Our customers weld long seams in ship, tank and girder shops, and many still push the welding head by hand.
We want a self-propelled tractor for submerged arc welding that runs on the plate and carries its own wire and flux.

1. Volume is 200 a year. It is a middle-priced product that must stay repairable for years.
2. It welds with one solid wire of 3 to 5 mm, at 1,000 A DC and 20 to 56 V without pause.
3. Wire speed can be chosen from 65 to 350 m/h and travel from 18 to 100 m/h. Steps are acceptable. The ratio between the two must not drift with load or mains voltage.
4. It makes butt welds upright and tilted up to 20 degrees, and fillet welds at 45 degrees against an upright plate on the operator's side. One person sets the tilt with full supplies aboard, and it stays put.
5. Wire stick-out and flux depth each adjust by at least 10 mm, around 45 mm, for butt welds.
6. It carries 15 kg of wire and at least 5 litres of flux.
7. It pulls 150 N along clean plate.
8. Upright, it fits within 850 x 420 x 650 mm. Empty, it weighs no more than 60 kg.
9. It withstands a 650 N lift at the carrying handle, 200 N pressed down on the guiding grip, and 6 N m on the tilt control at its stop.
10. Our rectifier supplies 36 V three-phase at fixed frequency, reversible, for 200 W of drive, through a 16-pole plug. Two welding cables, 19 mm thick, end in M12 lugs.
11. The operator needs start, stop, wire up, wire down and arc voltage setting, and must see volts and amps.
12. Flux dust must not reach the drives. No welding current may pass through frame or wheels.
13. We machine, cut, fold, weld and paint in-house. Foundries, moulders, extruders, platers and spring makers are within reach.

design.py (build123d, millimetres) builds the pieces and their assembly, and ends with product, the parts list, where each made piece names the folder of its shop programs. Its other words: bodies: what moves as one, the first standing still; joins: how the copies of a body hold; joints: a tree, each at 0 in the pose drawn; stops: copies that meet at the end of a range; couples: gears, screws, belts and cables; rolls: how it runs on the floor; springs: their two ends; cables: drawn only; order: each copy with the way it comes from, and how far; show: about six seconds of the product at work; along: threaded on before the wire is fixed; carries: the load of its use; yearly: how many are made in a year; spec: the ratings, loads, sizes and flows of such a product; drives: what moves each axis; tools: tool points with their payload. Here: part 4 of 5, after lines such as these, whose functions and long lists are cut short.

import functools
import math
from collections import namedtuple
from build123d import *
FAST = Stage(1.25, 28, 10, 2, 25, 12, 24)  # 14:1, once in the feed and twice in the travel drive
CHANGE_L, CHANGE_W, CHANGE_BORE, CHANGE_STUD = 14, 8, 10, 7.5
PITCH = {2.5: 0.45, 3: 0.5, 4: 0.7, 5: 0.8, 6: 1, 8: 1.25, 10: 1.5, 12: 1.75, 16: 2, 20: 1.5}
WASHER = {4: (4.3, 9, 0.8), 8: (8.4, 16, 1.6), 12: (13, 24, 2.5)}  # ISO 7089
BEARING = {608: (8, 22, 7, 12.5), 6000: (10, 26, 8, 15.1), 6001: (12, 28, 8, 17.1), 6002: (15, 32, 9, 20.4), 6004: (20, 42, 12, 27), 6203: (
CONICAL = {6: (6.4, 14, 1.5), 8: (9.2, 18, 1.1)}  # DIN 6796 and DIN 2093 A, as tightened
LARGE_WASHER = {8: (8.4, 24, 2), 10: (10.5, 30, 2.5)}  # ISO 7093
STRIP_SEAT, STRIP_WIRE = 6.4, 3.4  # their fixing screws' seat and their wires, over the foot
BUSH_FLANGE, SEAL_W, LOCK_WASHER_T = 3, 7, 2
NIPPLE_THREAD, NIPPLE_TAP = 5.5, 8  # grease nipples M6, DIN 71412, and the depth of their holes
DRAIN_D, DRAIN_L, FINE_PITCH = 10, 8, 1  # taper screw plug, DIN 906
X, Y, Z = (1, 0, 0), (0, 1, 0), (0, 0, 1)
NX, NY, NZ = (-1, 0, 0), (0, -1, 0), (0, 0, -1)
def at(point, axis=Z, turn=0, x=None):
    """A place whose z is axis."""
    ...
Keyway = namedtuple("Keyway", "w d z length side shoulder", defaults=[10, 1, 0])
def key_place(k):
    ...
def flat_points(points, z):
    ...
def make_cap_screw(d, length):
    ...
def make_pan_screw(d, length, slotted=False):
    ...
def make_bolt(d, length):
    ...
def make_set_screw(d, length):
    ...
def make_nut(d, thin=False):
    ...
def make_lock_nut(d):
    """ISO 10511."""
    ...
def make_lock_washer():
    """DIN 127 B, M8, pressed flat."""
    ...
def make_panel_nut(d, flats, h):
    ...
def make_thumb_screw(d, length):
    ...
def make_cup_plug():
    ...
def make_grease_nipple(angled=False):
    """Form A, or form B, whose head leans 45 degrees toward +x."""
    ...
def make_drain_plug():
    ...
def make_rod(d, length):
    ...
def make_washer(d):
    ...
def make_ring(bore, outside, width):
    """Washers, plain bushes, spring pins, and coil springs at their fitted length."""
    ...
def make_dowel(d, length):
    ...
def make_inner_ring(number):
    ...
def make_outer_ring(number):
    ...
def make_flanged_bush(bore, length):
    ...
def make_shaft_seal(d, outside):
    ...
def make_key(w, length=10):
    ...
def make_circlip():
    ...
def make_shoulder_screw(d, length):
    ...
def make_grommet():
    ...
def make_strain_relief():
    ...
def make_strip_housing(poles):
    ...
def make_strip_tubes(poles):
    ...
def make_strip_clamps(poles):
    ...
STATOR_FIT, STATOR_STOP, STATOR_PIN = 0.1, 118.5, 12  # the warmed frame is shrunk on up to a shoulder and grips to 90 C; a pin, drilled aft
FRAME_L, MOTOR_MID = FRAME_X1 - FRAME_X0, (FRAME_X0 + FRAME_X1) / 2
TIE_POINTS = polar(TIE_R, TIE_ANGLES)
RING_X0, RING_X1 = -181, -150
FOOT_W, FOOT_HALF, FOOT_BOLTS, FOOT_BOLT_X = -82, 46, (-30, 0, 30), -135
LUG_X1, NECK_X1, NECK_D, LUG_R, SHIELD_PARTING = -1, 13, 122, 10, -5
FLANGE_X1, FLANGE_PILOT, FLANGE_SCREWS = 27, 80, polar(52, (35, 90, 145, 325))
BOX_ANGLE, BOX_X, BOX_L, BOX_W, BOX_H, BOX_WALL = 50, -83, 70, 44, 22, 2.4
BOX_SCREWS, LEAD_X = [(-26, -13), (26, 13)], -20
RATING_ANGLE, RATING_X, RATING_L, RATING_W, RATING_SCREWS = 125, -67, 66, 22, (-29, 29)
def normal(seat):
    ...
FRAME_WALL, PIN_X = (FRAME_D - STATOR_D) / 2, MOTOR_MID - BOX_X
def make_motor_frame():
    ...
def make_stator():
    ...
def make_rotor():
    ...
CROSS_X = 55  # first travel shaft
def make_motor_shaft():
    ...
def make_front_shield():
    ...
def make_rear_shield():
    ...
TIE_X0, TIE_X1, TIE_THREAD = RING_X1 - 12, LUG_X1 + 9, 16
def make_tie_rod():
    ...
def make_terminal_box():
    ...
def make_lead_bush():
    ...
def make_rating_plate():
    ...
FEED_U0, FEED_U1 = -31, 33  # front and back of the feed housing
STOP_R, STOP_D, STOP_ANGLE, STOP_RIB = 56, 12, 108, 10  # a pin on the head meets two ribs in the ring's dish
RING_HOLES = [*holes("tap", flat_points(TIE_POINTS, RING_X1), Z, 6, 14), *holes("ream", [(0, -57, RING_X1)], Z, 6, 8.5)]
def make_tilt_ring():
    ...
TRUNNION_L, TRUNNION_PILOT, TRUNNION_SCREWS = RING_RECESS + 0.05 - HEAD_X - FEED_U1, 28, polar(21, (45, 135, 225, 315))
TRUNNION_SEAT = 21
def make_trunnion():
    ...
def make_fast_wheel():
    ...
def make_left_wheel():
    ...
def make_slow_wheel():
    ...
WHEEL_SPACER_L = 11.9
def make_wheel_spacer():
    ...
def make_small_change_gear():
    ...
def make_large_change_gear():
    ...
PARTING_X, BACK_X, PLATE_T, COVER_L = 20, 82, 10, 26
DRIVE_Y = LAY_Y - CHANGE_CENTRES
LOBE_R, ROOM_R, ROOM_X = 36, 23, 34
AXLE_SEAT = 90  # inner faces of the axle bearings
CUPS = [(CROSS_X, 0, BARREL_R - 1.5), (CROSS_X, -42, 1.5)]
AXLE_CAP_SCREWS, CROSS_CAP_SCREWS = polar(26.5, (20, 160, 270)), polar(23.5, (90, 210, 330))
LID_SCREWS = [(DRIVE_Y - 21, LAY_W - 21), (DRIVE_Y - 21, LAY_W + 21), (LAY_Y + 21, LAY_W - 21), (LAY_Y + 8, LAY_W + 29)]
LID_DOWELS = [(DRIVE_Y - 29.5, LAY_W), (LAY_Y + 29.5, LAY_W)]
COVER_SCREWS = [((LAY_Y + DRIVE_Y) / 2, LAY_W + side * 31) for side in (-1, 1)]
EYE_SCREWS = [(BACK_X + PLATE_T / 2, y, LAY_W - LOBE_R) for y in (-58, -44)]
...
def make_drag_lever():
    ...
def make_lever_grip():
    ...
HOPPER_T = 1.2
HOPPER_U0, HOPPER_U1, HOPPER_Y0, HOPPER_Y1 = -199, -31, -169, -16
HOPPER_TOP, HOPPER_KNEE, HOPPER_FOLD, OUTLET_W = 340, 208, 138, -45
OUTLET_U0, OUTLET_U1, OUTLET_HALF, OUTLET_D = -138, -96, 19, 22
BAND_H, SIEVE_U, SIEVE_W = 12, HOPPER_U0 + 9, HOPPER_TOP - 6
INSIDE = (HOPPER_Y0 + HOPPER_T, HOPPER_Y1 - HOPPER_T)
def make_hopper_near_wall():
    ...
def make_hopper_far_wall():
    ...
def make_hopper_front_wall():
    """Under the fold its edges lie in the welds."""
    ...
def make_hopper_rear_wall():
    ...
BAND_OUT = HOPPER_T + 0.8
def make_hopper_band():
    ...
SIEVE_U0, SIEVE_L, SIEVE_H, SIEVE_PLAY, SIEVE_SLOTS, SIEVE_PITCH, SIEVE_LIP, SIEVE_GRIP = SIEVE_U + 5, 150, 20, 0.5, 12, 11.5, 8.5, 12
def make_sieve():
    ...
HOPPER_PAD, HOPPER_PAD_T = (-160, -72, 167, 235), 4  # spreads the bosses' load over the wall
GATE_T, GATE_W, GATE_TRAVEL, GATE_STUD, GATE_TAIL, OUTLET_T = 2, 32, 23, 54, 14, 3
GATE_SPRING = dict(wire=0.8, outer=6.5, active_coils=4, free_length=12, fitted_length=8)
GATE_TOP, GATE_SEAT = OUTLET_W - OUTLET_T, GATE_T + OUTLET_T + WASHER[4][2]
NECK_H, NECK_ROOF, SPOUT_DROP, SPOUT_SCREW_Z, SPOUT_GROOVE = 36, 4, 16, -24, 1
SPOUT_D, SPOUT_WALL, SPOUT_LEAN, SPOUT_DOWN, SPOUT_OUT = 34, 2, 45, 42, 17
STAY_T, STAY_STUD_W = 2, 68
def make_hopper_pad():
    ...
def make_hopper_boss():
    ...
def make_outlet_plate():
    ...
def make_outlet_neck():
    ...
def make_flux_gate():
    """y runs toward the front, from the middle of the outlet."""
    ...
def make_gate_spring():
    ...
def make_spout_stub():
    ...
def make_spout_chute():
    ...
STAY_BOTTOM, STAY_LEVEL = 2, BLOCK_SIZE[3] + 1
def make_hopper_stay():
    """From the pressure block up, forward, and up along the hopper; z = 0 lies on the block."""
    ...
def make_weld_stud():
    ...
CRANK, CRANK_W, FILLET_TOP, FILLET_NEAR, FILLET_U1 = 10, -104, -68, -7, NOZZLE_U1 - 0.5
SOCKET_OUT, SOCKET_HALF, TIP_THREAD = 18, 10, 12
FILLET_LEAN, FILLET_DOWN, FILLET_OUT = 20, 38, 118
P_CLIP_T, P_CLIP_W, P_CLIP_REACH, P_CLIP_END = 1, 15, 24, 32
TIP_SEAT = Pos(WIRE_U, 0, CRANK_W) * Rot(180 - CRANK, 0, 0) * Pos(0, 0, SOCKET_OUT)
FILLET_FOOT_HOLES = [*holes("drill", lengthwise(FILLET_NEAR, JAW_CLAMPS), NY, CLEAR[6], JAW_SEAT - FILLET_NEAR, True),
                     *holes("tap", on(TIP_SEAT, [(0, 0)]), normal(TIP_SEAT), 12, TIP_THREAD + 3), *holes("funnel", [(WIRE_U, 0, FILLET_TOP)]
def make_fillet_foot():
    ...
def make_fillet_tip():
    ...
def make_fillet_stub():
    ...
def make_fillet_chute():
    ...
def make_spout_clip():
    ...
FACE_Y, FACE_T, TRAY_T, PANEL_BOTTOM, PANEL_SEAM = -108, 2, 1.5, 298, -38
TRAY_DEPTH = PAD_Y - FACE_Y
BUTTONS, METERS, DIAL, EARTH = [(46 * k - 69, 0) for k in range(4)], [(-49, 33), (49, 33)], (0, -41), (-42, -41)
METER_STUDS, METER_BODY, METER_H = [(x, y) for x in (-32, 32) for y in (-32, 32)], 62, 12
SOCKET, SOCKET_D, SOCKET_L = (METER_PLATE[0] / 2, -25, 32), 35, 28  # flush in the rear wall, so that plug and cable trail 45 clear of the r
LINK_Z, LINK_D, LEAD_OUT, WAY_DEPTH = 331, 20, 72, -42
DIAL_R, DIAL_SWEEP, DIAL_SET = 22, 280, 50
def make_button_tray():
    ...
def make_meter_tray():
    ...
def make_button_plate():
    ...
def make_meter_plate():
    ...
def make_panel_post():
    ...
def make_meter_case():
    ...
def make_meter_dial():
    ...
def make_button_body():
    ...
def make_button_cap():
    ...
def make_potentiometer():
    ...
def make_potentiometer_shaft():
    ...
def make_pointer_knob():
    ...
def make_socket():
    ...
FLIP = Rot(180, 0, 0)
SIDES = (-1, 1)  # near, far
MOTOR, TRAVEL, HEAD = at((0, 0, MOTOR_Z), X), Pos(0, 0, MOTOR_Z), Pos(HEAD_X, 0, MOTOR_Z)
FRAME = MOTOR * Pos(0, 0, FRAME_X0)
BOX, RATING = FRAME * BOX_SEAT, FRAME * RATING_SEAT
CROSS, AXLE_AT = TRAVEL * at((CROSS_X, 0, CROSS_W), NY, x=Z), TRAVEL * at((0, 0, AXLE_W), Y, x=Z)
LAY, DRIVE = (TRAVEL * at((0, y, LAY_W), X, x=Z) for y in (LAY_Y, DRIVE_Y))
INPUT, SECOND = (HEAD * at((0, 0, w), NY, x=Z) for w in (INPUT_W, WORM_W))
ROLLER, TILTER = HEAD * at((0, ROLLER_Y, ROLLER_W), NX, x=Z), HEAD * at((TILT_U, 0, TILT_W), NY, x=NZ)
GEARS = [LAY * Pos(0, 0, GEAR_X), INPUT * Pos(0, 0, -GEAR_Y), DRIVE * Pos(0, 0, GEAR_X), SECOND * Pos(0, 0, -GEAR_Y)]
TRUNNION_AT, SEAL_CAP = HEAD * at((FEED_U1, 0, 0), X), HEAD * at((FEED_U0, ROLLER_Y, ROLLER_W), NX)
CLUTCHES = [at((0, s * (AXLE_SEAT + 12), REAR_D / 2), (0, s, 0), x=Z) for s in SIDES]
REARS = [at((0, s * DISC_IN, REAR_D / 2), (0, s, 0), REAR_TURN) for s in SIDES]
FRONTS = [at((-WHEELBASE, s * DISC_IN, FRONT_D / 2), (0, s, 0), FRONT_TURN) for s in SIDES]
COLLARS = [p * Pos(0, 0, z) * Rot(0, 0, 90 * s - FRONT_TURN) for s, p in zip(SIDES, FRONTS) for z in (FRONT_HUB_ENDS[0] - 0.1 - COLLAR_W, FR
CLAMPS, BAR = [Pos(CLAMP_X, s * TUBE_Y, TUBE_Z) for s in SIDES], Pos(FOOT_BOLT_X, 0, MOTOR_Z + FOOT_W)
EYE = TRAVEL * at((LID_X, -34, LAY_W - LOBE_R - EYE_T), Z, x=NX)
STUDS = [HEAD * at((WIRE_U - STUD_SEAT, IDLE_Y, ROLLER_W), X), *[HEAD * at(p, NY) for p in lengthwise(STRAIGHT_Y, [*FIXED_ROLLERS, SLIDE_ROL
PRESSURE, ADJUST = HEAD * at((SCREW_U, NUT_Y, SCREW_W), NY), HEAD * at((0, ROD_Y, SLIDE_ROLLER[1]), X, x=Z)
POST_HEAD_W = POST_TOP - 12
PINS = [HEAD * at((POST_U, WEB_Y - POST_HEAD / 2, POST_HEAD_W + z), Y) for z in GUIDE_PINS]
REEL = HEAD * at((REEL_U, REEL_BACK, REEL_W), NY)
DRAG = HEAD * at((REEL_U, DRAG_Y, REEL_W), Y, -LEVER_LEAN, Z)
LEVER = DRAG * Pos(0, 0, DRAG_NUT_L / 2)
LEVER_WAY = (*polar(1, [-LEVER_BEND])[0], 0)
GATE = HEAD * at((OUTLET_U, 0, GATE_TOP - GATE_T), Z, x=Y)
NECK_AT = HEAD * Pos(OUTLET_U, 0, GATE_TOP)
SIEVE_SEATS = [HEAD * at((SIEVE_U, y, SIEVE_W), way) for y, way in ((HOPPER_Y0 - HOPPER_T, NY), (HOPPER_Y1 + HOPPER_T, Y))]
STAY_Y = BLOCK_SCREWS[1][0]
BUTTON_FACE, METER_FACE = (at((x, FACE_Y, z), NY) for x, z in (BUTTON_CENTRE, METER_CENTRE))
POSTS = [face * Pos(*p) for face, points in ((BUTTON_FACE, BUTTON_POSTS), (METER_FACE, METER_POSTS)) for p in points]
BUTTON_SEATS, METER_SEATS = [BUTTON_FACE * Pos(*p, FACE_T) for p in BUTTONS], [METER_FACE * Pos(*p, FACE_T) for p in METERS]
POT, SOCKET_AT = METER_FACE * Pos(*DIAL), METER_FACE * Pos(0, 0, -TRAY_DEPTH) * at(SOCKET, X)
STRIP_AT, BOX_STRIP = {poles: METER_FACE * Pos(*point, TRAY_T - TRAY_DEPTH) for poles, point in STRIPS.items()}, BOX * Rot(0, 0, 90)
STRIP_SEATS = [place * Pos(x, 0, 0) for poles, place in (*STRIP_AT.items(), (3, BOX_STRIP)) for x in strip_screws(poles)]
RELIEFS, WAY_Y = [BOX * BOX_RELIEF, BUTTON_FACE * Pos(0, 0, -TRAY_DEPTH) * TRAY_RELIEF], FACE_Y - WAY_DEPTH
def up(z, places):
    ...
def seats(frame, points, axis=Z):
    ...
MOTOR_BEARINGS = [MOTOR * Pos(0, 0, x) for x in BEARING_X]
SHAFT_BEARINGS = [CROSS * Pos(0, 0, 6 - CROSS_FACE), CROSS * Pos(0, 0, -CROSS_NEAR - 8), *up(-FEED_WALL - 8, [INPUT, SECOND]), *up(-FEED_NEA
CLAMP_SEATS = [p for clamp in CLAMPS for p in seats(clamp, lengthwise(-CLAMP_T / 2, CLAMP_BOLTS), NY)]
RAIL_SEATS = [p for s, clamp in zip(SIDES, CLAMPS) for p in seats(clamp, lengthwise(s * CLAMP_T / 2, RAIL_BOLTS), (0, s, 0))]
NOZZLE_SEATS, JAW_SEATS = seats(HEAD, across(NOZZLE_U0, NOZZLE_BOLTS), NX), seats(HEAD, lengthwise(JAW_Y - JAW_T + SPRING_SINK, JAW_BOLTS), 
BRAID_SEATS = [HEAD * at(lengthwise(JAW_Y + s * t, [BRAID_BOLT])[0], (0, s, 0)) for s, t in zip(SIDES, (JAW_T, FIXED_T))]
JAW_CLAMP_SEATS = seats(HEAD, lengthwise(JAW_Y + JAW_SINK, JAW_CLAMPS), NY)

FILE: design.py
JAWS, FOOT_SEATS = HEAD * Pos(WIRE_U, JAW_Y, JAW_MID), seats(HEAD, flat_points(FOOT_SCREWS, FOOT_TOP))
SPACERS = [CROSS * Pos(0, 0, -6 - WHEEL_SPACER_L), *[INPUT * Pos(0, 0, 6 + k * WHEEL_SPACER_L) for k in (0, 1)]]
TWIN = HEAD * at(lengthwise(STRAIGHT_Y + STRAIGHT_T, [CABLE_CLAMP])[0], Y, x=Z)
PIPE = HEAD * at(lengthwise(GREASE_Y, [FAST_GREASE])[0], Y)
STOWED = HEAD * Pos(0, STRAIGHT_Y + STRAIGHT_T + JAW_SEAT, FOOT_PARK[0][1] + JAW_CLAMPS[0][1]) * Pos(FOOT_PARK[0][0] - JAW_CLAMPS[0][0], 0, 0) * FLIP
P_CLIP = HEAD * at((CLIP_PARK[0] - P_CLIP_REACH, STRAIGHT_Y + STRAIGHT_T, CLIP_PARK[1]), Y)
FILLET_STUB = P_CLIP * at((0, P_CLIP_W, SPOUT_D / 2 + P_CLIP_T), NY, x=Z)
FILLET_KNEE = Pos(0, 0, FILLET_DOWN) * Rot(0, FILLET_LEAN, 0) * Pos(0, 0, FILLET_OUT) * FLIP
KEEPER = HEAD * at((KEEPER_U, SLIDE_BACK, SLIDE_ROLLER[1]), Y)
LUG_SEATS = [HEAD * at((NOZZLE_U0, *LUG_BOLT), NX), HEAD * at((NOZZLE_U1, *LUG_BOLT), X)]

if __name__ == "__main__":
    assembly = Compound(children=[
        FRAME * make_motor_frame(),  # Motor frame-1
        MOTOR * Pos(0, 0, MOTOR_MID) * make_stator(),  # Stator-1
        BOX * Pos(PIN_X, 0, -STATOR_PIN) * make_ring(2.4, 4, STATOR_PIN),  # Stator pin-1
        MOTOR * Pos(0, 0, MOTOR_MID) * make_rotor(),  # Rotor-1
        MOTOR * Rot(0, 0, 90) * make_motor_shaft(),  # Motor shaft-1
        *[p * make_inner_ring(6203) for p in MOTOR_BEARINGS],  # Motor bearing inner
        *[p * make_outer_ring(6203) for p in MOTOR_BEARINGS],  # Motor bearing outer
        MOTOR * make_front_shield(),  # Front shield-1
        MOTOR * make_rear_shield(),  # Rear shield-1
        *[p * make_shaft_seal(17, 30) for p in (MOTOR * Pos(0, 0, RING_X1 + SEAL_W) * FLIP, MOTOR * Pos(0, 0, NECK_X1 - SEAL_W))],  # Motor seal
        *[p * make_tie_rod() for p in seats(MOTOR, flat_points(TIE_POINTS, TIE_X0))],  # Tie rod
        *[p * make_nut(6) for p in seats(MOTOR, flat_points(TIE_POINTS, LUG_X1))],  # Tie rod nut
        BOX * make_terminal_box(),  # Terminal box-1
        *[p * make_pan_screw(4, 30) for p in seats(BOX, flat_points(BOX_SCREWS, BOX_H))],  # Box screw
        BOX * Pos(LEAD_X, 0, 0) * make_lead_bush(),  # Lead bush-1
        RATING * make_rating_plate(),  # Rating plate-1
        *[RATING * Pos(x, 0, 1) * make_pan_screw(3, 5) for x in RATING_SCREWS],  # Rating plate screw
        MOTOR * make_tilt_ring(),  # Tilt ring-1

        MOTOR * Pos(0, -57, RING_X1 - 8) * make_dowel(6, 16),  # Ring dowel-1
        HEAD * at((FEED_ROOM, *STOP_PIN), X) * make_dowel(STOP_D, 20),  # Head stop pin-1
        TRUNNION_AT * make_trunnion(),  # Trunnion-1
        *[p * make_cap_screw(6, 30) for p in seats(TRUNNION_AT, flat_points(TRUNNION_SCREWS, TRUNNION_SEAT))],  # Trunnion screw

        TRAVEL * make_travel_housing(),  # Travel housing-1
        *[p * make_cap_screw(6, 25) for p in seats(TRAVEL, across(FLANGE_X1 - 1, FLANGE_SCREWS), X)],  # Flange screw
        *[p * make_grease_cup() for p in seats(TRAVEL, CUPS)],  # Grease cup
        CROSS * make_cross_shaft(),  # Cross shaft-1
        CROSS * make_left_wheel(),  # Left worm wheel-1
        *[p * make_inner_ring(6000) for p in SHAFT_BEARINGS],  # Shaft bearing inner
        *[p * make_outer_ring(6000) for p in SHAFT_BEARINGS],  # Shaft bearing outer
        TRAVEL * CROSS_CAP_SEAT * make_cross_cap(),  # Cross cap-1
        *[p * make_cap_screw(4, 12) for p in seats(TRAVEL * CROSS_CAP_SEAT, flat_points(CROSS_CAP_SCREWS, 5))],  # Cross cap screw
        LAY * make_lay_shaft(),  # Lay shaft-1
        DRIVE * make_drive_shaft(),  # Drive shaft-1
        *[p * make_fast_wheel() for p in (LAY * Pos(0, 0, CROSS_X), INPUT)],  # Fast worm wheel
        *[p * make_slow_wheel() for p in (AXLE_AT * Pos(0, 0, DRIVE_Y), ROLLER)],  # Slow worm wheel
        *[p * key_place(k) * make_key(4) for p, k in ((CROSS, CROSS_KEYS[0]), (INPUT, INPUT_KEYS[0]))],  # Small key
        LAY * key_place(LAY_KEYS[0]) * make_lay_key(),  # Lay key-1
        *[p * make_wheel_spacer() for p in SPACERS],  # Wheel spacer
        LAY * make_lay_spacer(),  # Lay spacer-1
        *[p * key_place(k) * make_key(6, k.length) for p, k in (*[(AXLE_AT, k) for k in AXLE_KEYS], (ROLLER, ROLLER_KEYS[0]))],  # Large key
        *[p * make_flanged_bush(10, 10) for p in (LAY * Pos(0, 0, ROOM_X - 1), DRIVE * Pos(0, 0, -22))],  # Foot bush
        *[p * FLIP * make_flanged_bush(12, 12) for p in up(BACK_X, [LAY, DRIVE])],  # Plate bush
        TRAVEL * make_travel_plate(),  # Travel plate-1
        *[p * make_dowel(4, 16) for p in seats(TRAVEL, across(BACK_X - 8, LID_DOWELS), X) + seats(HEAD, lengthwise(FEED_NEAR + 8, FEED_DOWELS), NY)
          + seats(HEAD, flat_points(FOOT_DOWELS, FEED_TOP - 8))],  # Plate dowel
        *[p * make_cap_screw(4, 16) for p in seats(TRAVEL, across(LID_X - 4.5, LID_SCREWS), X) + seats(HEAD, lengthwise(FEED_FACE + 4.5, FEED_SCREWS), NY)],  # Plate screw
        MOTOR * Pos(0, 0, LID_X) * make_end_plug(),  # End plug-1
        *[p * make_small_change_gear() for p in GEARS[:2]],  # Small change gear
        *[p * make_large_change_gear() for p in GEARS[2:]],  # Large change gear
        *[p * key_place(Keyway(3, CHANGE_BORE, CHANGE_L / 2)) * make_key(3) for p in GEARS],  # Gear key
        *[p * make_lock_washer() for p in up(CHANGE_L, GEARS)],  # Gear washer
        *[p * make_nut(8, True) for p in up(CHANGE_L + LOCK_WASHER_T, GEARS)],  # Gear nut
        TRAVEL * make_travel_cover(),  # Travel cover-1
        *[p * make_pan_screw(4, 35) for p in seats(TRAVEL, across(LID_X + COVER_L, COVER_SCREWS), X)],  # Travel cover screw
        EYE * make_cable_eye(),  # Cable eye-1
        *[p * make_cap_screw(4, 8) for p in seats(TRAVEL * Pos(0, 0, -EYE_T), EYE_SCREWS, NZ)],  # Cable eye screw
        EYE * at(BONDING, Y) * make_bolt(4, 10),  # Bonding bolt-1
        EYE * at(BONDING, NY) * Pos(0, 0, EYE_T) * make_nut(4),  # Bonding nut-1

        AXLE_AT * make_axle(),  # Axle-1
        AXLE_AT * Pos(0, 0, -AXLE_SEAT) * make_axle_spacer(),  # Axle spacer-1
        AXLE_AT * Pos(0, 0, -53.5) * FLIP * make_shaft_seal(AXLE_LAND, 35),  # Axle seal-1
        *[p * make_inner_ring(6004) for p in up(-12, CLUTCHES)],  # Axle bearing inner
        *[p * make_outer_ring(6004) for p in up(-12, CLUTCHES)],  # Axle bearing outer
        TRAVEL * AXLE_CAP_SEAT * make_axle_cap(),  # Axle cap-1
        *[p * make_cap_screw(4, 20) for p in seats(TRAVEL * AXLE_CAP_SEAT, flat_points(AXLE_CAP_SCREWS, 12))],  # Axle cap screw
        *[p * make_clutch_disc() for p in CLUTCHES],  # Clutch disc
        *[p * make_clutch_lining() for p in up(CLUTCH_L, CLUTCHES)],  # Clutch lining
        *[p * make_rear_disc() for p in up(-REAR_T, REARS)],  # Rear disc
        *[p * make_rear_hub() for p in REARS],  # Rear hub
        *[p * make_rear_tyre() for p in up(TYRE_MID - DISC_IN, REARS)],  # Rear tyre
        *[p * make_rear_sleeve() for wheel in REARS for p in seats(wheel, flat_points(REAR_SCREWS, 0))],  # Rear sleeve
        *[p * make_rear_face_disc() for p in up(TYRE_WEB, REARS)],  # Rear face disc
        *[p * make_pan_screw(8, 30, True) for wheel in REARS for p in seats(wheel, flat_points(REAR_SCREWS, TYRE_WEB + REAR_FACE_T))],  # Rear wheel screw
        *[p * make_clutch_washer() for p in up(HUB_OUT - AXLE_SEAT - 12, CLUTCHES)],  # Clutch washer
        *[p * make_clutch_insert() for p in up(KNOB_IN - DISC_IN, REARS)],  # Clutch insert
        *[p * make_clutch_knob() for p in up(KNOB_IN - DISC_IN, REARS)],  # Clutch knob
        BAR * make_cross_bar(),  # Cross bar-1
        *[BAR * at((0, y, -BAR_H), NZ) * make_cap_screw(8, 35) for y in FOOT_BOLTS],  # Cross bar screw
        *[p * make_tube_clamp() for p in CLAMPS],  # Tube clamp
        *[p * make_washer(8) for p in CLAMP_SEATS + RAIL_SEATS],  # Clamp washer
        *[p * make_bolt(8, 40) for p in up(WASHER[8][2], RAIL_SEATS)],  # Rail bolt
        *[p * make_bolt(8, 30) for p in up(WASHER[8][2], CLAMP_SEATS)],  # Clamp bolt
        *[clamp * at((x, 0, 0), X) * make_tube_sleeve() for clamp in CLAMPS for x in (-CLAMP_HALF - SLEEVE_OUT, CLAMP_GAP - SLEEVE_OUT)],  # Tube sleeve
        Pos(TUBE_STARTS[-1], -TUBE_Y, TUBE_Z) * make_near_tube(),  # Near tube-1
        Pos(TUBE_STARTS[1], TUBE_Y, TUBE_Z) * make_far_tube(),  # Far tube-1
        *[p * make_front_disc() for p in up(-FRONT_T, FRONTS)],  # Front disc
        *[p * make_front_hub() for p in FRONTS],  # Front hub
        *[p * make_front_tyre() for p in up(TYRE_MID - DISC_IN, FRONTS)],  # Front tyre
        *[p * make_ring(4.3, FRONT_SLEEVE_D, TYRE_WEB) for wheel in FRONTS for p in seats(wheel, flat_points(FRONT_SCREWS, 0))],  # Front sleeve
        *[p * make_front_face_disc() for p in up(TYRE_WEB, FRONTS)],  # Front face disc
        *[p * make_pan_screw(4, 30) for wheel in FRONTS for p in seats(wheel, flat_points(FRONT_SCREWS, -FRONT_T), NZ)],  # Front wheel screw
        *[p * make_wheel_collar() for p in COLLARS],  # Wheel collar
        *[p * at((TUBE_D / 2 + 12, 0, COLLAR_W / 2), X) * make_set_screw(5, 12) for p in COLLARS],  # Collar screw

        HEAD * make_feed_housing(),  # Feed housing-1
        INPUT * make_input_shaft(),  # Input shaft-1
        SECOND * make_second_shaft(),  # Second shaft-1
        ROLLER * make_roller_shaft(),  # Roller shaft-1
        ROLLER * make_roller_sleeve(),  # Roller sleeve-1
        ROLLER * Pos(0, 0, -TAIL_U - 8) * make_inner_ring(6001),  # Tail bearing inner-1
        ROLLER * Pos(0, 0, -TAIL_U - 8) * make_outer_ring(6001),  # Tail bearing outer-1
        ROLLER * Pos(0, 0, 24) * make_inner_ring(6002),  # Nose bearing inner-1
        ROLLER * Pos(0, 0, 24) * make_outer_ring(6002),  # Nose bearing outer-1
        *[p * make_cup_plug() for p in (ROLLER * Pos(0, 0, -PLUG_U) * FLIP, SECOND * Pos(0, 0, -FEED_WALL - 9.5) * FLIP)],  # Cup plug
        PIPE * make_grease_pipe(),  # Grease pipe-1
        *[p * make_grease_nipple() for p in (PIPE * Pos(0, 0, PIPE_HEAD), *seats(HEAD, lengthwise(GREASE_Y, [SLOW_GREASE]), Y))],  # Grease nipple
        HEAD * at(lengthwise(JOURNAL_GREASE_Y, [JOURNAL_GREASE])[0], Y, 210) * make_grease_nipple(True),  # Trunnion nipple-1
        HEAD * at(lengthwise(BOSS_Y, [DRAIN])[0], Y) * make_drain_plug(),  # Drain plug-1
        SEAL_CAP * make_seal_cap(),  # Seal cap-1
        SEAL_CAP * Pos(0, 0, SEAL_CAP_T) * FLIP * make_shaft_seal(15, 26),  # Roller seal-1
        *[p * make_cap_screw(4, 16) for p in seats(HEAD, across(FEED_U0 - SEAL_CAP_SEAT, SEAL_CAP_SCREWS), NX)],  # Seal cap screw
        HEAD * make_feed_plate(),  # Feed plate-1
        HEAD * make_feed_cover(),  # Feed cover-1
        HEAD * at(lengthwise(FEED_COVER_Y, [FEED_COVER_SCREW])[0], NY, 60) * make_pan_screw(6, 35, True),  # Feed cover screw-1
        HEAD * at((0, FEED_COVER_Y, TABLE_W), NY) * make_speed_table(),  # Speed table-1
        ROLLER * Pos(0, 0, SQUARE_START) * make_hub_washer(),  # Hub washer-1
        ROLLER * Pos(0, 0, -HUB_U) * make_roller_hub(),  # Roller hub-1
        ROLLER * Pos(0, 0, -WIRE_U) * Rot(0, 0, 180) * make_feed_roller(),  # Feed roller-1
        ROLLER * Pos(0, 0, ROLLER_T / 2 - WIRE_U) * make_roller_insulator(),  # Roller insulator-1
        ROLLER * Pos(0, 0, ROLLER_T / 2 + 3 - WIRE_U) * make_ring(*LARGE_WASHER[10]),  # Roller washer-1
        ROLLER * Pos(0, 0, ROLLER_T / 2 + 3 + LARGE_WASHER[10][2] - WIRE_U) * make_lock_nut(10),  # Roller nut-1
        *[p * make_roller_stud() for p in STUDS],  # Roller stud
        *[p * make_inner_ring(608) for p in up(STUD_SEAT - 3.5, STUDS)],  # Roller bearing inner
        *[p * make_outer_ring(608) for p in up(STUD_SEAT - 3.5, STUDS)],  # Roller bearing outer
        *[p * make_roller_liner() for p in up(STUD_SEAT, STUDS)],  # Roller liner
        *[p * make_wire_roller() for p in up(STUD_SEAT, STUDS)],  # Wire roller
        *[p * make_circlip() for p in up(STUD_SEAT + 3.55, STUDS) + up(POST_HEAD + 12.45, PINS)],  # Circlip
        HEAD * make_pressure_arm(),  # Pressure arm-1
        HEAD * at((FEED_U0, *PIVOT), NX) * make_pivot_spacer(),  # Pivot spacer-1
        HEAD * at((FEED_U0 - PIVOT_SEAT, *PIVOT), NX) * make_shoulder_screw(10, 40),  # Pivot screw-1
        HEAD * make_pressure_block(),  # Pressure block-1
        *[HEAD * at((BLOCK_U0 - lift, *p), NX) * make_cap_screw(6, 45) for p, lift in zip(BLOCK_SCREWS, (0, STAY_T))],  # Block screw
        HEAD * at((SCREW_U, BLOCK_SIZE[1] - 1, SCREW_W), Y) * make_rod(8, 70),  # Pressure rod-1
        HEAD * at((SCREW_U, BLOCK_SIZE[0], SCREW_W), NY) * make_nut(8, True),  # Rod nut-1
        HEAD * at((SCREW_U, ARM_BACK, SCREW_W), NY) * make_pressure_spring(),  # Pressure spring-1
        PRESSURE * FLIP * make_ring(*LARGE_WASHER[8]),  # Spring washer-1
        PRESSURE * make_pressure_nut(),  # Pressure nut-1
        PRESSURE * at((-8, 0, CLEVIS_PIN), X) * make_ring(1.8, 3, 16),  # Handle pin-1
        HEAD * Pos(SCREW_U, NUT_Y - CLEVIS_PIN, SCREW_W) * make_drop_handle(),  # Drop handle-1
        HEAD * make_guide_bracket(),  # Guide bracket-1
        HEAD * Pos(WIRE_U, 0, GUIDE_W0) * make_guide_bush(),  # Guide bush-1
        *[p * make_cap_screw(4, 16) for p in seats(HEAD, across(FEED_U0 - 8, GUIDE_SCREWS), NX)],  # Guide screw
        HEAD * make_nozzle(),  # Nozzle-1
        HEAD * at((NOZZLE_U1, 0, 0), X) * make_nozzle_insulator(),  # Nozzle insulator-1
        *[p * make_nozzle_bush() for p in NOZZLE_SEATS],  # Nozzle bush
        *[p * make_ring(*LARGE_WASHER[8]) for p in up(3, NOZZLE_SEATS)],  # Nozzle washer
        *[p * make_ring(*CONICAL[8]) for p in up(3 + LARGE_WASHER[8][2], NOZZLE_SEATS)],  # Nozzle disc spring
        *[p * make_cap_screw(8, 45) for p in up(3 + LARGE_WASHER[8][2] + CONICAL[8][2], NOZZLE_SEATS)],  # Nozzle screw
        JAWS * make_fixed_jaw(),  # Fixed jaw-1
        *[p * make_ring(*CONICAL[6]) for p in JAW_CLAMP_SEATS],  # Fixed jaw washer
        *[p * make_cap_screw(6, 16) for p in up(CONICAL[6][2], JAW_CLAMP_SEATS)],  # Fixed jaw screw
        JAWS * make_contact_jaw(),  # Contact jaw-1
        *[p * make_jaw_spring() for p in JAW_SEATS],  # Jaw spring
        *[p * make_shoulder_screw(8, JAW_SCREW_L) for p in up(SPRING_SINK - JAW_T, JAW_SEATS)],  # Jaw screw
        *[p * make_braid_end() for p in BRAID_SEATS],  # Braid end
        *[p * make_cap_screw(5, 10) for p in up(BRAID_T, BRAID_SEATS)],  # Braid screw
        *[p * make_washer(12) for p in LUG_SEATS],  # Lug washer
        LUG_SEATS[0] * Pos(0, 0, WASHER[12][2]) * make_bolt(12, 55),  # Lug bolt-1
        LUG_SEATS[1] * Pos(0, 0, WASHER[12][2]) * make_nut(12),  # Lug nut-1

        HEAD * make_upper_bracket(),  # Upper bracket-1
        *[p * make_lock_washer() for p in FOOT_SEATS],  # Bracket washer
        *[p * make_bolt(8, 16) for p in up(LOCK_WASHER_T, FOOT_SEATS)],  # Bracket bolt
        *[HEAD * at((TILT_U, s * LUG_IN, TILT_W), (0, -s, 0)) * make_flanged_bush(12, 12) for s in SIDES],  # Tilt bush
        TILTER * make_tilt_worm(),  # Tilt worm-1
        TILTER * make_tilt_shaft(),  # Tilt shaft-1
        TILTER * Pos(0, 0, BRAKE_Z) * make_brake_lining(),  # Brake lining-1
        TILTER * Pos(0, 0, BRAKE_Z + BRAKE_T) * make_brake_washer(),  # Brake washer-1
        TILTER * Pos(0, 0, BRAKE_Z + 2 * BRAKE_T) * make_brake_spring(),  # Brake spring-1
        *[TILTER * at((-9, 0, z), X) * make_ring(2.4, 4, 18) for z in (WORM_PIN, -KNOB_Y - 5)],  # Tilt pin
        TILTER * Pos(0, 0, -KNOB_Y) * make_tilt_insert(),  # Tilt insert-1
        TILTER * Pos(0, 0, -KNOB_Y) * Rot(0, 0, 15) * make_tilt_knob(),  # Tilt knob-1
        HEAD * make_straightener_plate(),  # Straightener plate-1
        *[p * make_cap_screw(8, 30) for p in seats(HEAD, lengthwise(STRAIGHT_Y + STRAIGHT_T, STRAIGHT_SCREWS + HOPPER_BOLTS), Y)],  # Straightener screw
        *[p * make_dowel(6, 16) for p in seats(HEAD, lengthwise(STRAIGHT_Y - 8, STRAIGHT_DOWELS), Y)],  # Straightener dowel
        *[p * make_twin_half() for p in (TWIN, TWIN * Pos(0, 0, TWIN_H) * FLIP)],  # Cable clamp half
        TWIN * Pos(0, 0, TWIN_H) * make_twin_cover(),  # Cable clamp cover-1
        TWIN * Pos(0, 0, TWIN_H + TWIN_COVER) * make_bolt(8, 55),  # Cable clamp bolt-1
        HEAD * make_roller_slide(),  # Roller slide-1
        KEEPER * make_ring(6.4, 30, 1.5),  # Slide washer-1
        KEEPER * Pos(0, 0, 1.5) * make_cap_screw(6, 12),  # Slide screw-1
        ADJUST * make_adjuster(),  # Adjuster-1
        ADJUST * Pos(0, 0, COLLAR_U) * make_thrust_collar(),  # Thrust collar-1
        ADJUST * at((0, -8, COLLAR_U), Y) * make_ring(1.8, 3, 16),  # Collar pin-1
        HEAD * at((FIXED_ROLLERS[0][0] - 4 - 30, *LOCK_AT[1:]), NX) * make_bolt(6, 30),  # Lock bolt-1
        HEAD * at(LOCK_AT, NX) * make_nut(6),  # Lock nut-1
        HEAD * at(CATCH_AT, CATCH_WAY) * Pos(0, 0, 25) * make_bolt(6, 35),  # Catch bolt-1
        HEAD * at(CATCH_AT, CATCH_WAY) * make_nut(6),  # Catch nut-1
        HEAD * at((0, ROD_Y, GRIP_W), X) * make_grip_rod(),  # Grip rod-1
        HEAD * at((GRIP_U1, ROD_Y, GRIP_W), X) * make_nut(12),  # Grip nut-1
        HEAD * at((BALL_U, ROD_Y, GRIP_W), NX) * make_ball_knob(),  # Ball knob-1
        HEAD * Pos(POST_U, WEB_Y, POST_FOOT) * make_guide_post(),  # Guide post-1
        HEAD * at((POST_U, WEB_Y - 4.98 - 12, POST_SCREW_W), NY) * make_pan_screw(5, 12),  # Post screw-1
        HEAD * Pos(POST_U, WEB_Y, POST_HEAD_W) * make_post_head(),  # Post head-1
        *[p * make_guide_pin() for p in PINS],  # Guide pin
        *[p * make_guide_roller() for p in up(POST_HEAD + 0.2, PINS)],  # Guide roller
        HEAD * at((REEL_U, REEL_SEAT, REEL_W), Y) * make_reel_axle(),  # Reel axle-1
        DRAG * make_drag_nut(),  # Drag nut-1
        LEVER * make_drag_lever(),  # Drag lever-1
        LEVER * at((DRAG_NUT_D / 2, 0, 0), X) * make_nut(8, True),  # Lever nut-1
        LEVER * at(LEVER_END, LEVER_WAY, x=Z) * make_lever_grip(),  # Lever grip-1
        DRAG * Pos(0, 0, DRAG_NUT_L) * make_drag_spring(),  # Drag spring-1
        HEAD * at((REEL_U, HUB_FACE, REEL_W), NY) * make_thrust_washer(),  # Thrust washer-1
        REEL * make_reel_hub(),  # Reel hub-1
        REEL * make_reel_drum(),  # Reel drum-1
        REEL * Pos(0, 0, REEL_DEPTH) * FLIP * make_reel_cover(),  # Reel cover-1
        *[p * make_cap_screw(5, 12) for p in seats(REEL, flat_points(REEL_SCREWS, 0), NZ)],  # Reel screw
        HEAD * at((REEL_U, HUB_END, REEL_W), Y) * make_end_washer(),  # End washer-1
        HEAD * at((REEL_U, HUB_END + 3, REEL_W), Y) * make_nut(12),  # Reel nut-1

        HEAD * at((0, HOPPER_Y0, HOPPER_TOP), Y, x=X) * make_hopper_near_wall(),  # Hopper near wall-1
        HEAD * at((0, HOPPER_Y1, HOPPER_TOP), NY, x=NX) * make_hopper_far_wall(),  # Hopper far wall-1
        HEAD * at((HOPPER_U0, 0, HOPPER_TOP), X, x=NY) * make_hopper_front_wall(),  # Hopper front wall-1
        HEAD * at((HOPPER_U1, 0, HOPPER_TOP), NX, x=Y) * make_hopper_rear_wall(),  # Hopper rear wall-1
        *[HEAD * at((HOPPER_U0 - BAND_OUT, y + s * HOPPER_T, HOPPER_TOP - BAND_H / 2), (0, -s, 0), x=(0, 0, -s)) * make_hopper_band() for s, y in zip(SIDES, (HOPPER_Y0, HOPPER_Y1))],  # Hopper band
        HEAD * Pos(SIEVE_U0, INSIDE[0] + SIEVE_PLAY, HOPPER_TOP - SIEVE_H) * make_sieve(),  # Sieve-1
        *[p * make_pan_screw(4, 12) for p in SIEVE_SEATS],  # Sieve screw
        *[p * FLIP * make_nut(4) for p in up(-2 * HOPPER_T, SIEVE_SEATS)],  # Sieve nut
        HEAD * at((HOPPER_U1 - HOPPER_T, sum(INSIDE) / 2, HOPPER_TOP - SIEVE_H - 3), NX) * make_weld_stud(),  # Sieve pin-1
        HEAD * at((0, HOPPER_Y1 + HOPPER_PAD_T, 0), NY) * make_hopper_pad(),  # Hopper pad-1
        *[p * make_hopper_boss() for p in seats(HEAD, lengthwise(HOPPER_Y1 + HOPPER_PAD_T, HOPPER_BOLTS), Y)],  # Hopper boss
        NECK_AT * make_outlet_plate(),  # Outlet plate-1
        NECK_AT * make_outlet_neck(),  # Outlet neck-1
        GATE * make_flux_gate(),  # Flux gate-1

        GATE * Pos(0, GATE_STUD, GATE_SEAT) * make_gate_spring(),  # Gate spring-1
        GATE * Pos(0, GATE_STUD, GATE_SEAT + GATE_SPRING["fitted_length"]) * make_pan_screw(4, 20),  # Gate screw-1
        GATE * Pos(0, GATE_STUD, GATE_T + OUTLET_T) * make_washer(4),  # Gate washer-1
        GATE * at((0, GATE_STUD, 0), NZ) * make_lock_nut(4),  # Gate nut-1
        NECK_AT * at((0, 0, -NECK_ROOF), NZ) * make_spout_stub(),  # Spout stub-1
        NECK_AT * Pos(0, 0, -NECK_ROOF - SPOUT_DOWN) * Rot(0, -SPOUT_LEAN, 0) * Pos(0, 0, -SPOUT_OUT) * make_spout_chute(),  # Spout chute-1
        NECK_AT * at((0, 0, SPOUT_SCREW_Z), NX) * Pos(0, 0, SPOUT_D / 2 - SPOUT_GROOVE + 8) * make_thumb_screw(4, 8),  # Spout screw-1
        HEAD * at((BLOCK_U0, STAY_Y, STAY_BOTTOM), NX, x=NY) * make_hopper_stay(),  # Hopper stay-1
        HEAD * at((OUTLET_U1, STAY_Y, STAY_STUD_W), X) * make_weld_stud(),  # Stay stud-1
        HEAD * at((OUTLET_U1 + STAY_T, STAY_Y, STAY_STUD_W), X) * make_nut(6),  # Stay nut-1

        STOWED * make_fillet_foot(),  # Fillet foot-1
        STOWED * TIP_SEAT * make_fillet_tip(),  # Fillet tip-1
        *[p * make_cap_screw(6, 30) for p in seats(STOWED, lengthwise(FILLET_NEAR, JAW_CLAMPS), NY)],  # Fillet foot screw
        FILLET_STUB * make_fillet_stub(),  # Fillet stub-1
        FILLET_STUB * FILLET_KNEE * make_fillet_chute(),  # Fillet chute-1
        P_CLIP * make_spout_clip(),  # Spout clip-1
        P_CLIP * Pos(P_CLIP_REACH, 0, 2 * P_CLIP_T) * make_cap_screw(6, 12),  # Spout clip screw-1

        BUTTON_FACE * Pos(0, 0, -TRAY_DEPTH) * make_button_tray(),  # Button tray-1
        METER_FACE * Pos(0, 0, -TRAY_DEPTH) * make_meter_tray(),  # Meter tray-1
        *[p * make_cap_screw(6, 12) for p in seats(HEAD, lengthwise(PAD_Y - TRAY_T, PADS), NY)],  # Tray screw
        *[p * make_panel_post() for p in up(TRAY_T - TRAY_DEPTH, POSTS)],  # Panel post
        *[p * FLIP * make_pan_screw(4, 8) for p in up(-TRAY_DEPTH, POSTS)],  # Post back screw
        *[p * make_pan_screw(4, 8) for p in up(FACE_T, POSTS)],  # Face screw
        BUTTON_FACE * make_button_plate(),  # Button plate-1
        METER_FACE * make_meter_plate(),  # Meter plate-1
        *[p * make_button_body() for p in BUTTON_SEATS],  # Button body
        *[BUTTON_SEATS[k] * make_button_cap() for k in (0, 2, 3)],  # Black button
        BUTTON_SEATS[1] * make_button_cap(),  # Stop button-1
        *[p * FLIP * Rot(0, 0, 30) * make_panel_nut(30, 35, 4) for p in up(-FACE_T, BUTTON_SEATS)],  # Button nut
        *[p * make_meter_case() for p in METER_SEATS],  # Meter case
        *[p * make_meter_dial() for p in METER_SEATS],  # Meter dial
        *[p * make_nut(3) for meter in METER_SEATS for p in seats(meter, flat_points(METER_STUDS, -FACE_T), NZ)],  # Meter nut
        POT * make_potentiometer(),  # Potentiometer-1
        POT * make_potentiometer_shaft(),  # Potentiometer shaft-1
        POT * Pos(0, 0, FACE_T) * make_panel_nut(8, 10, 2),  # Potentiometer nut-1
        POT * Pos(0, 0, 3) * Rot(0, 0, DIAL_SET) * make_pointer_knob(),  # Pointer knob-1
        METER_FACE * Pos(*EARTH, FACE_T) * make_pan_screw(4, 10),  # Earth screw-1
        METER_FACE * Pos(*EARTH) * FLIP * make_nut(4),  # Earth nut-1
        SOCKET_AT * make_socket(),  # Control socket-1
        SOCKET_AT * Pos(0, 0, -TRAY_T) * FLIP * make_panel_nut(SOCKET_D, 40, 5),  # Socket nut-1
        STRIP_AT[12] * make_strip_housing(12),  # Control strip housing-1
        STRIP_AT[12] * make_strip_tubes(12),  # Control strip tubes-1
        STRIP_AT[12] * make_strip_clamps(12),  # Control strip clamps-1
        *[p * make_strip_housing(3) for p in (STRIP_AT[3], BOX_STRIP)],  # Phase strip housing
        *[p * make_strip_tubes(3) for p in (STRIP_AT[3], BOX_STRIP)],  # Phase strip tubes
        *[p * make_strip_clamps(3) for p in (STRIP_AT[3], BOX_STRIP)],  # Phase strip clamps
        *[p * make_pan_screw(2.5, 12) for p in up(STRIP_SEAT, STRIP_SEATS)],  # Strip screw
        *[p * FLIP * make_nut(2.5) for p in up(-TRAY_T, STRIP_SEATS[:4])],  # Strip nut
        at((PANEL_SEAM - TRAY_T, WAY_Y, LINK_Z), X) * make_grommet(),  # Link grommet-1
        *[p * make_strain_relief() for p in RELIEFS],  # Strain relief
    ])


# ---------------------------------------------------------------- product
def copies(*names):
    """ "Pin" is Pin-1, "Pin 2" is Pin-2, "Pin 1-3" is Pin-1 to Pin-3, and "@head" is a group."""
    found = []
    for text in names:
        name, _, numbers = text.rpartition(" ")
        name, numbers = (name, numbers) if numbers[0].isdigit() else (text, "1")
        first, _, last = numbers.partition("-")
        found += [text] if text[0] == "@" else [f"{name}-{k}" for k in range(int(first), int(last or first) + 1)]
    return found


def rings(name, numbers="1"):
    return f"{name} bearing inner {numbers}", f"{name} bearing outer {numbers}"


def joined(kind, *pairs):
    return [[a, b, kind] for first, second in pairs for a, b in zip(copies(first), copies(second) * len(copies(first)))]


def put(way, travel, *names, **more):
    return {"put": copies(*names), "from": list(way), "travel": travel, **more}


def led(path, *names):
    return {"put": copies(*names), "path": [list(move) for move in path]}


def group(name, first, *steps):
    return {"group": name, "steps": [{"put": copies(first)}, *steps]}


def spot(place, *point):
    return [round(v, 3) for v in (place * Pos(*point or (0, 0, 0))).position]


def facing(place, sign=1):
    return [round(sign * v, 5) for v in normal(place)]


def joint(name, parent, body, place, axis=None, kind="hinge", **more):
    return {"name": name, "type": kind, "on": parent, "moves": body, "at": spot(place), "axis": list(axis or facing(place)), **more}


def geared(follows, drive, ratio, *between):
    return {"follows": follows, "drive": drive, "ratio": ratio, "between": copies(*between)}


def thread(d, z0, z1, male=True, pitch=None, centre=(0, 0)):
    return {"male": male, "d": d, "pitch": pitch or PITCH[d], "from": [*centre, z0], "to": [*centre, z1]}


def tapped(rows):
    return [{"male": False, "d": h.d, "pitch": PITCH[h.d], "from": list(h.at), "to": [p - h.depth * a for p, a in zip(h.at, h.axis)]} for h in rows if h.kind == "tap"]


def cable(d, finish, *points):
    return {"d": d, "finish": finish, "through": [[body, list(p), list(way)] for body, p, way in points]}


BLUE, GREY, BLACK, ZINC = "#1b3c8c paint", "#868c96 paint", "blackened steel", "zinc steel"
MADE = [
    ("aluminium 6063-T6", GREY, ["Motor frame"]),
    ("cast iron", BLUE, ["Travel housing", "Feed housing"]),
    ("aluminium A356", BLUE, ["Front shield", "Rear shield", "Upper bracket"]),
    ("aluminium 6061-T6", BLUE, ["Travel plate", "Travel cover", "Cross cap", "Axle cap", "Feed plate", "Feed cover", "Seal cap", "Straightener plate", "Guide bracket"]),
    ("aluminium 6061-T6", GREY, ["Terminal box"]),
    ("aluminium 6061-T6", "aluminium", ["Panel post", "Axle spacer", "End plug"]),
    ("aluminium 5052-H32", "#26262a paint", ["Rating plate", "Speed table"]),
    ("phosphor bronze", "bronze", ["Tilt ring", "Left worm wheel", "Fast worm wheel", "Slow worm wheel", "Rear hub", "Front hub"]),
    ("copper", "nickel", ["Nozzle", "Fixed jaw", "Contact jaw", "Fillet foot", "Fillet tip"]),
    ("steel C45", "steel", ["Motor shaft", "Cross shaft", "Lay shaft", "Drive shaft", "Input shaft", "Second shaft", "Roller shaft", "Axle", "Tilt worm", "Tilt shaft", "Small change gear",
                            "Large change gear", "Feed roller", "Wire roller", "Roller stud", "Trunnion", "Reel axle"]),
    ("free-cutting steel 11SMnPb30", ZINC, ["Tie rod", "Pivot spacer", "Pressure nut", "Drop handle", "Adjuster", "Grip rod", "Guide post", "Guide pin", "Drag nut", "Clutch insert", "Tilt insert",
                                            "Thrust collar", "Rear sleeve", "Grease pipe"]),
    ("free-cutting steel 11SMnPb30", "steel", ["Wheel spacer", "Lay spacer", "Roller sleeve"]),
    ("mild steel S235", ZINC, ["Near tube", "Far tube", "Pressure arm", "Pressure block", "Rear disc", "Front disc", "Roller slide", "Post head", "Drag lever", "Thrust washer", "End washer", "Cable eye",
                               "Hopper stay", "Flux gate", "Clutch washer", "Hub washer", "Brake washer"]),
    ("mild steel S235", BLACK, ["Cross bar", "Tube clamp", "Wheel collar", "Clutch disc", "Rear face disc", "Front face disc"]),
    ("mild steel S235", GREY, ["Hopper pad", "Hopper boss", "Outlet plate", "Outlet neck", "Spout stub", "Spout chute", "Fillet stub", "Fillet chute"]),
    ("steel DC01", GREY, ["Hopper near wall", "Hopper far wall", "Hopper front wall", "Hopper rear wall", "Hopper band", "Sieve", "Reel drum", "Reel cover", "Button plate", "Meter plate"]),
    ("steel DC01", BLUE, ["Button tray", "Meter tray"]),
    ("spring steel", "steel", ["Pressure spring", "Drag spring", "Gate spring", "Brake spring"]),
    ("stainless steel 304", "steel", ["Jaw spring"]),
    ("phenolic laminate", "#5a3a22 plastic", ["Roller hub", "Roller liner", "Guide bush", "Nozzle insulator", "Nozzle bush", "Reel hub", "Roller insulator", "Lead bush", "Clutch lining", "Tube sleeve", "Brake lining"]),
    ("acetal (POM)", "white plastic", ["Guide roller", "Lever grip"]),
    ("bakelite", "black plastic", ["Clutch knob", "Tilt knob"]),
    ("rubber", "black rubber", ["Rear tyre", "Front tyre"])]
THREADS = {
    "Tie rod": [thread(6, 0, TIE_THREAD), thread(6, TIE_X1 - TIE_X0 - TIE_THREAD, TIE_X1 - TIE_X0)], "Tilt ring": tapped(RING_HOLES),
    "Axle": [thread(16, -AXLE_END, -SEAT_END - 3), thread(16, SEAT_END + 3, AXLE_END)], "Clutch insert": tapped(CLUTCH_INSERT_HOLES),
    "Adjuster": [thread(8, SLIDE_U0 - 1, SLIDE_U0 + 11)], "Roller slide": tapped(SLIDE_HOLES), "Upper bracket": tapped(BRACKET_HOLES),
    "Reel axle": [thread(16, -20, -3), thread(20, 6.25, 26), thread(12, HUB_END - REEL_SEAT + 1.5 * PITCH[12], HUB_END - REEL_SEAT + 17)], "Drag nut": tapped(DRAG_NUT_HOLES),
    "Drag lever": [{"male": True, "d": 8, "pitch": PITCH[8], "from": list(end), "to": [p + length * w for p, w in zip(end, way)]}
                   for end, way, length in (((LEVER_START, 0, 0), X, LEVER_THREADS[0]), (LEVER_END, LEVER_WAY, -LEVER_THREADS[1]))], "Lever grip": tapped(LEVER_GRIP_HOLES),
    "Reel hub": tapped(REEL_HUB_HOLES), "Pressure block": tapped(BLOCK_HOLES),
    "Fillet foot": tapped(FILLET_FOOT_HOLES), "Fillet tip": [thread(12, -TIP_THREAD, -1.5 * PITCH[12])]}
STANDARD = {
    "ISO4762 M4x8": ["Cable eye screw"], "ISO4762 M4x12": ["Cross cap screw"], "ISO4762 M4x16": ["Plate screw", "Guide screw", "Seal cap screw"], "ISO4762 M4x20": ["Axle cap screw"],
    "ISO4762 M5x10": ["Braid screw"], "ISO4762 M5x12": ["Reel screw"], "ISO4762 M6x12": ["Tray screw", "Slide screw", "Spout clip screw"], "ISO4762 M6x16": ["Fixed jaw screw"], "ISO4762 M6x25": ["Flange screw"], "ISO4762 M6x30": ["Trunnion screw", "Fillet foot screw"],
    "ISO4762 M6x45": ["Block screw"], "ISO4762 M8x30": ["Straightener screw"], "ISO4762 M8x35": ["Cross bar screw"], "ISO4762 M8x45": ["Nozzle screw"],
    "ISO7045 M3x5": ["Rating plate screw"], "ISO7045 M2.5x12": ["Strip screw"], "ISO7045 M4x10": ["Earth screw"], "ISO7045 M4x12": ["Sieve screw"], "ISO7045 M4x20": ["Gate screw"],
    "ISO7045 M4x8": ["Post back screw", "Face screw"], "ISO7045 M4x30": ["Box screw", "Front wheel screw"], "ISO7045 M4x35": ["Travel cover screw"],
    "ISO4017 M4x10": ["Bonding bolt"], "ISO4017 M6x30": ["Lock bolt"], "ISO4017 M6x35": ["Catch bolt"], "ISO4017 M8x16": ["Bracket bolt"], "ISO4017 M8x30": ["Clamp bolt"], "ISO4017 M8x40": ["Rail bolt"],
    "ISO4017 M8x55": ["Cable clamp bolt"], "ISO4017 M12x55": ["Lug bolt"],
    "ISO7045 M5x12": ["Post screw"], "ISO4026 M5x12": ["Collar screw"], "ROD M8x70": ["Pressure rod"], "ISO4032 M2.5": ["Strip nut"],
    "ISO4032 M3": ["Meter nut"], "ISO4032 M4": ["Sieve nut", "Earth nut", "Bonding nut"], "ISO4032 M6": ["Tie rod nut", "Stay nut", "Catch nut", "Lock nut"], "ISO4035 M8": ["Gear nut", "Lever nut", "Rod nut"],
    "ISO10511 M4": ["Gate nut"], "ISO7040 M10": ["Roller nut"], "ISO4032 M12": ["Lug nut", "Reel nut", "Grip nut"],
    "ISO7089 M8": ["Clamp washer"], "ISO7089 M4": ["Gate washer"], "ISO7089 M12": ["Lug washer"],
    "ISO2338 4x16": ["Plate dowel"], "ISO2338 6x16": ["Ring dowel", "Straightener dowel"], "ISO2338 12x20": ["Head stop pin"]}


def bought(name, material, finish, grams, *threads, **more):
    return {"bought": name, "material": material, "finish": finish, "grams": grams, **({"threads": list(threads)} if threads else {}), **more}


STEEL = "mild steel S235"
MOTOR_NAME = "frameless three-phase cage motor 36 V 200 W 2800 rpm, 0.7 N m, stator 120 x 50"
BUTTON_NAME, METER_NAME, POT_NAME = "push button 30 mm, 1 NO 1 NC, 250 V 6 A", "moving-coil panel meter 80 x 80, class 1.5, 100 V or 75 mV", "wirewound potentiometer 4k7 2 W"
UNITS = {
    "Stator": bought(MOTOR_NAME, STEEL, "copper", 3600), "Rotor": bought(MOTOR_NAME, STEEL, "steel", 1100),
    # All ball bearings are sealed on both sides and greased for life; they keep the reducers' grease in and the flux out
    **{f"{name} bearing {ring}": bought("BEARING {}-2RS, sealed deep-groove ball bearing, {} x {} x {}".format(number, *BEARING[number][:3]), "bearing steel 100Cr6", "steel", grams)
       for number, name, *masses in ((6203, "Motor", 20, 45), (6000, "Shaft", 6, 13), (6004, "Axle", 22, 47), (6001, "Tail", 7, 15), (6002, "Nose", 10, 20), (608, "Roller", 4, 8))
       for ring, grams in zip(("inner", "outer"), masses)},
    **{name: bought(f"rotary shaft seal {d} x {outside} x 7, type A, nbr", "rubber", "black rubber", 6) for name, d, outside in (("Motor seal", 17, 30), ("Axle seal", AXLE_LAND, 35), ("Roller seal", 15, 26))},
    **{name: bought(f"parallel key DIN6885 A {w} x {w} x {length}, steel C45", "steel C45", "steel", grams)
       for name, w, length, grams in (("Gear key", 3, 10, 0.7), ("Small key", 4, 10, 1.2), ("Large key", 6, 14, 3.6))},
    "Lay key": bought(f"square-ended parallel key DIN6885 B {LAY_KEY_W} x {LAY_KEY_W} x {FAST.width}, steel C45", "steel C45", "steel", 1.5),
    **{name: bought(f"flanged sintered bush {d} x {d + 6} x {d}, flange {d + 12} x 3", "sintered bronze", "bronze", grams) for name, d, grams in (("Foot bush", 10, 12), ("Plate bush", 12, 15), ("Tilt bush", 12, 15))},
    "Link grommet": bought("rubber grommet for a 20 mm hole, 20 x 15, 3 mm panel", "rubber", "black rubber", 2.2, flexible=True),
    "Strain relief": bought("strain relief bushing, hole 12 x 10.8, round cord 6", "PA6", "black plastic", 1.6),
    "Front sleeve": bought("aluminium round spacer M4 x 20, plain, outside 8", "aluminium 6061-T6", "aluminium", 1.9),
    "Grease cup": bought("Stauffer grease cup, cap 29 mm, M10", STEEL, ZINC, 26, thread(10, 0, -6)),
    "Grease nipple": bought("grease nipple M6, DIN 71412 A, straight", STEEL, ZINC, 3.1, thread(6, 0, -NIPPLE_THREAD)),
    "Trunnion nipple": bought("grease nipple M6, DIN 71412 B, 45 degrees", STEEL, ZINC, 6.1, thread(6, 0, -NIPPLE_THREAD)),
    "Drain plug": bought("taper screw plug DIN906 M10x1, steel, hexagon socket 5", STEEL, BLACK, 3.9, thread(DRAIN_D, 0, -DRAIN_L, pitch=FINE_PITCH)),
    "Spout clip": bought("P-clip 34 mm, band 15 wide, plain steel, M6", STEEL, ZINC, 17),
    "Rear wheel screw": bought("slotted pan head screw ISO 1580 M8 x 30", STEEL, ZINC, 17, thread(8, 0, -30)),
    "Feed cover screw": bought("slotted pan head screw ISO 1580 M6 x 35", STEEL, ZINC, 9, thread(6, 0, -35)),
    "Pivot screw": bought("shoulder screw 10 x 40, M8, ISO 7379, 12.9", "alloy steel 42CrMo4", BLACK, 39, thread(8, -2.7, -13)),
    "Jaw screw": bought("shoulder screw 8 x 20, M6, ISO 7379, 12.9", "alloy steel 42CrMo4", BLACK, 15, thread(6, -2.7, -11)),
    "Fixed jaw washer": bought("conical spring washer DIN 6796 M6, 6.4 x 14 x 1.5", "spring steel", BLACK, 1.4),
    "Nozzle disc spring": bought("disc spring 18 x 9.2 x 1, pressed from 1.4 to 1.1 high, 1.25 kN", "spring steel", BLACK, 1.5),
    "Braid end": bought("flexible copper braid 25 mm2, 15 x 3, holes 5.5 at 70, pressed ends", "copper", "copper", 5.6),
    **{name: bought("twin clamp DIN 3015-3 for two cables of 19 mm, with cover plate", material, finish, grams)
       for name, material, finish, grams in (("Cable clamp half", "PP", "black plastic", 18), ("Cable clamp cover", STEEL, ZINC, 45))},
    "Spout screw": bought("knurled thumb screw M4 x 8, with collar, head 16 x 9.5", STEEL, ZINC, 8, thread(4, 0, -8)),
    "Circlip": bought("shaft circlip DIN 471 8 x 0.8, groove 7.6 x 0.9", "spring steel", BLACK, 0.2, flexible=True),
    **dict.fromkeys(("Gear washer", "Bracket washer"), bought("spring lock washer M8, DIN 127 B, 8.1 x 14.8 x 2", "spring steel", ZINC, 1.6)),
    **dict.fromkeys(("Spring washer", "Nozzle washer"), bought("large or penny washer ISO7093 M8, 24 x 2, zinc steel", STEEL, ZINC, 6)),
    "Roller washer": bought("large or penny washer ISO7093 M10, 30 x 2.5, zinc steel", STEEL, ZINC, 12),
    "Cup plug": bought("cup plug DIN 443, 16 x 5, zinc steel", STEEL, ZINC, 3),
    "Slide washer": bought("large or penny washer M6, 30 x 1.5, zinc steel", STEEL, ZINC, 8),
    **dict.fromkeys(("Handle pin", "Collar pin"), bought("coiled spring pin ISO 8750 3 x 16", "spring steel", BLACK, 0.6)),
    "Tilt pin": bought("coiled spring pin ISO 8750 4 x 18", "spring steel", BLACK, 1.1), "Stator pin": bought("coiled spring pin ISO 8750 4 x 12", "spring steel", BLACK, 0.7),
    "Ball knob": bought("ball knob DIN 319 C40, M10, black", "bakelite", "black plastic", 44, thread(10, 0, 18, False)),
    "Stay stud": bought("weld stud M6 x 10, ISO 13918 PT, steel 4.8, copper plated", STEEL, "copper", 2, thread(6, 2, 10)),
    "Sieve pin": bought("unthreaded weld pin 6 x 10, ISO 13918 UT, copper plated", STEEL, "copper", 2),
    "Button body": bought(BUTTON_NAME, "PA6", "black plastic", 45, thread(30, -14, 0, pitch=1.5)),
    "Black button": bought(BUTTON_NAME, "PA6", "black plastic", 4), "Stop button": bought(BUTTON_NAME, "PA6", "#d01828 plastic", 4),
    "Button nut": bought("thin panel nut M30x1.5, hexagon 35, 4 thick, brass", "brass C360", "brass", 12, thread(30, 0, 4, False, 1.5)),
    "Meter case": bought(METER_NAME, "bakelite", "#24262a plastic", 190, *[thread(3, 0, -8, centre=p) for p in METER_STUDS]),
    "Meter dial": bought(METER_NAME, "aluminium 5052-H32", "white paint", 8),
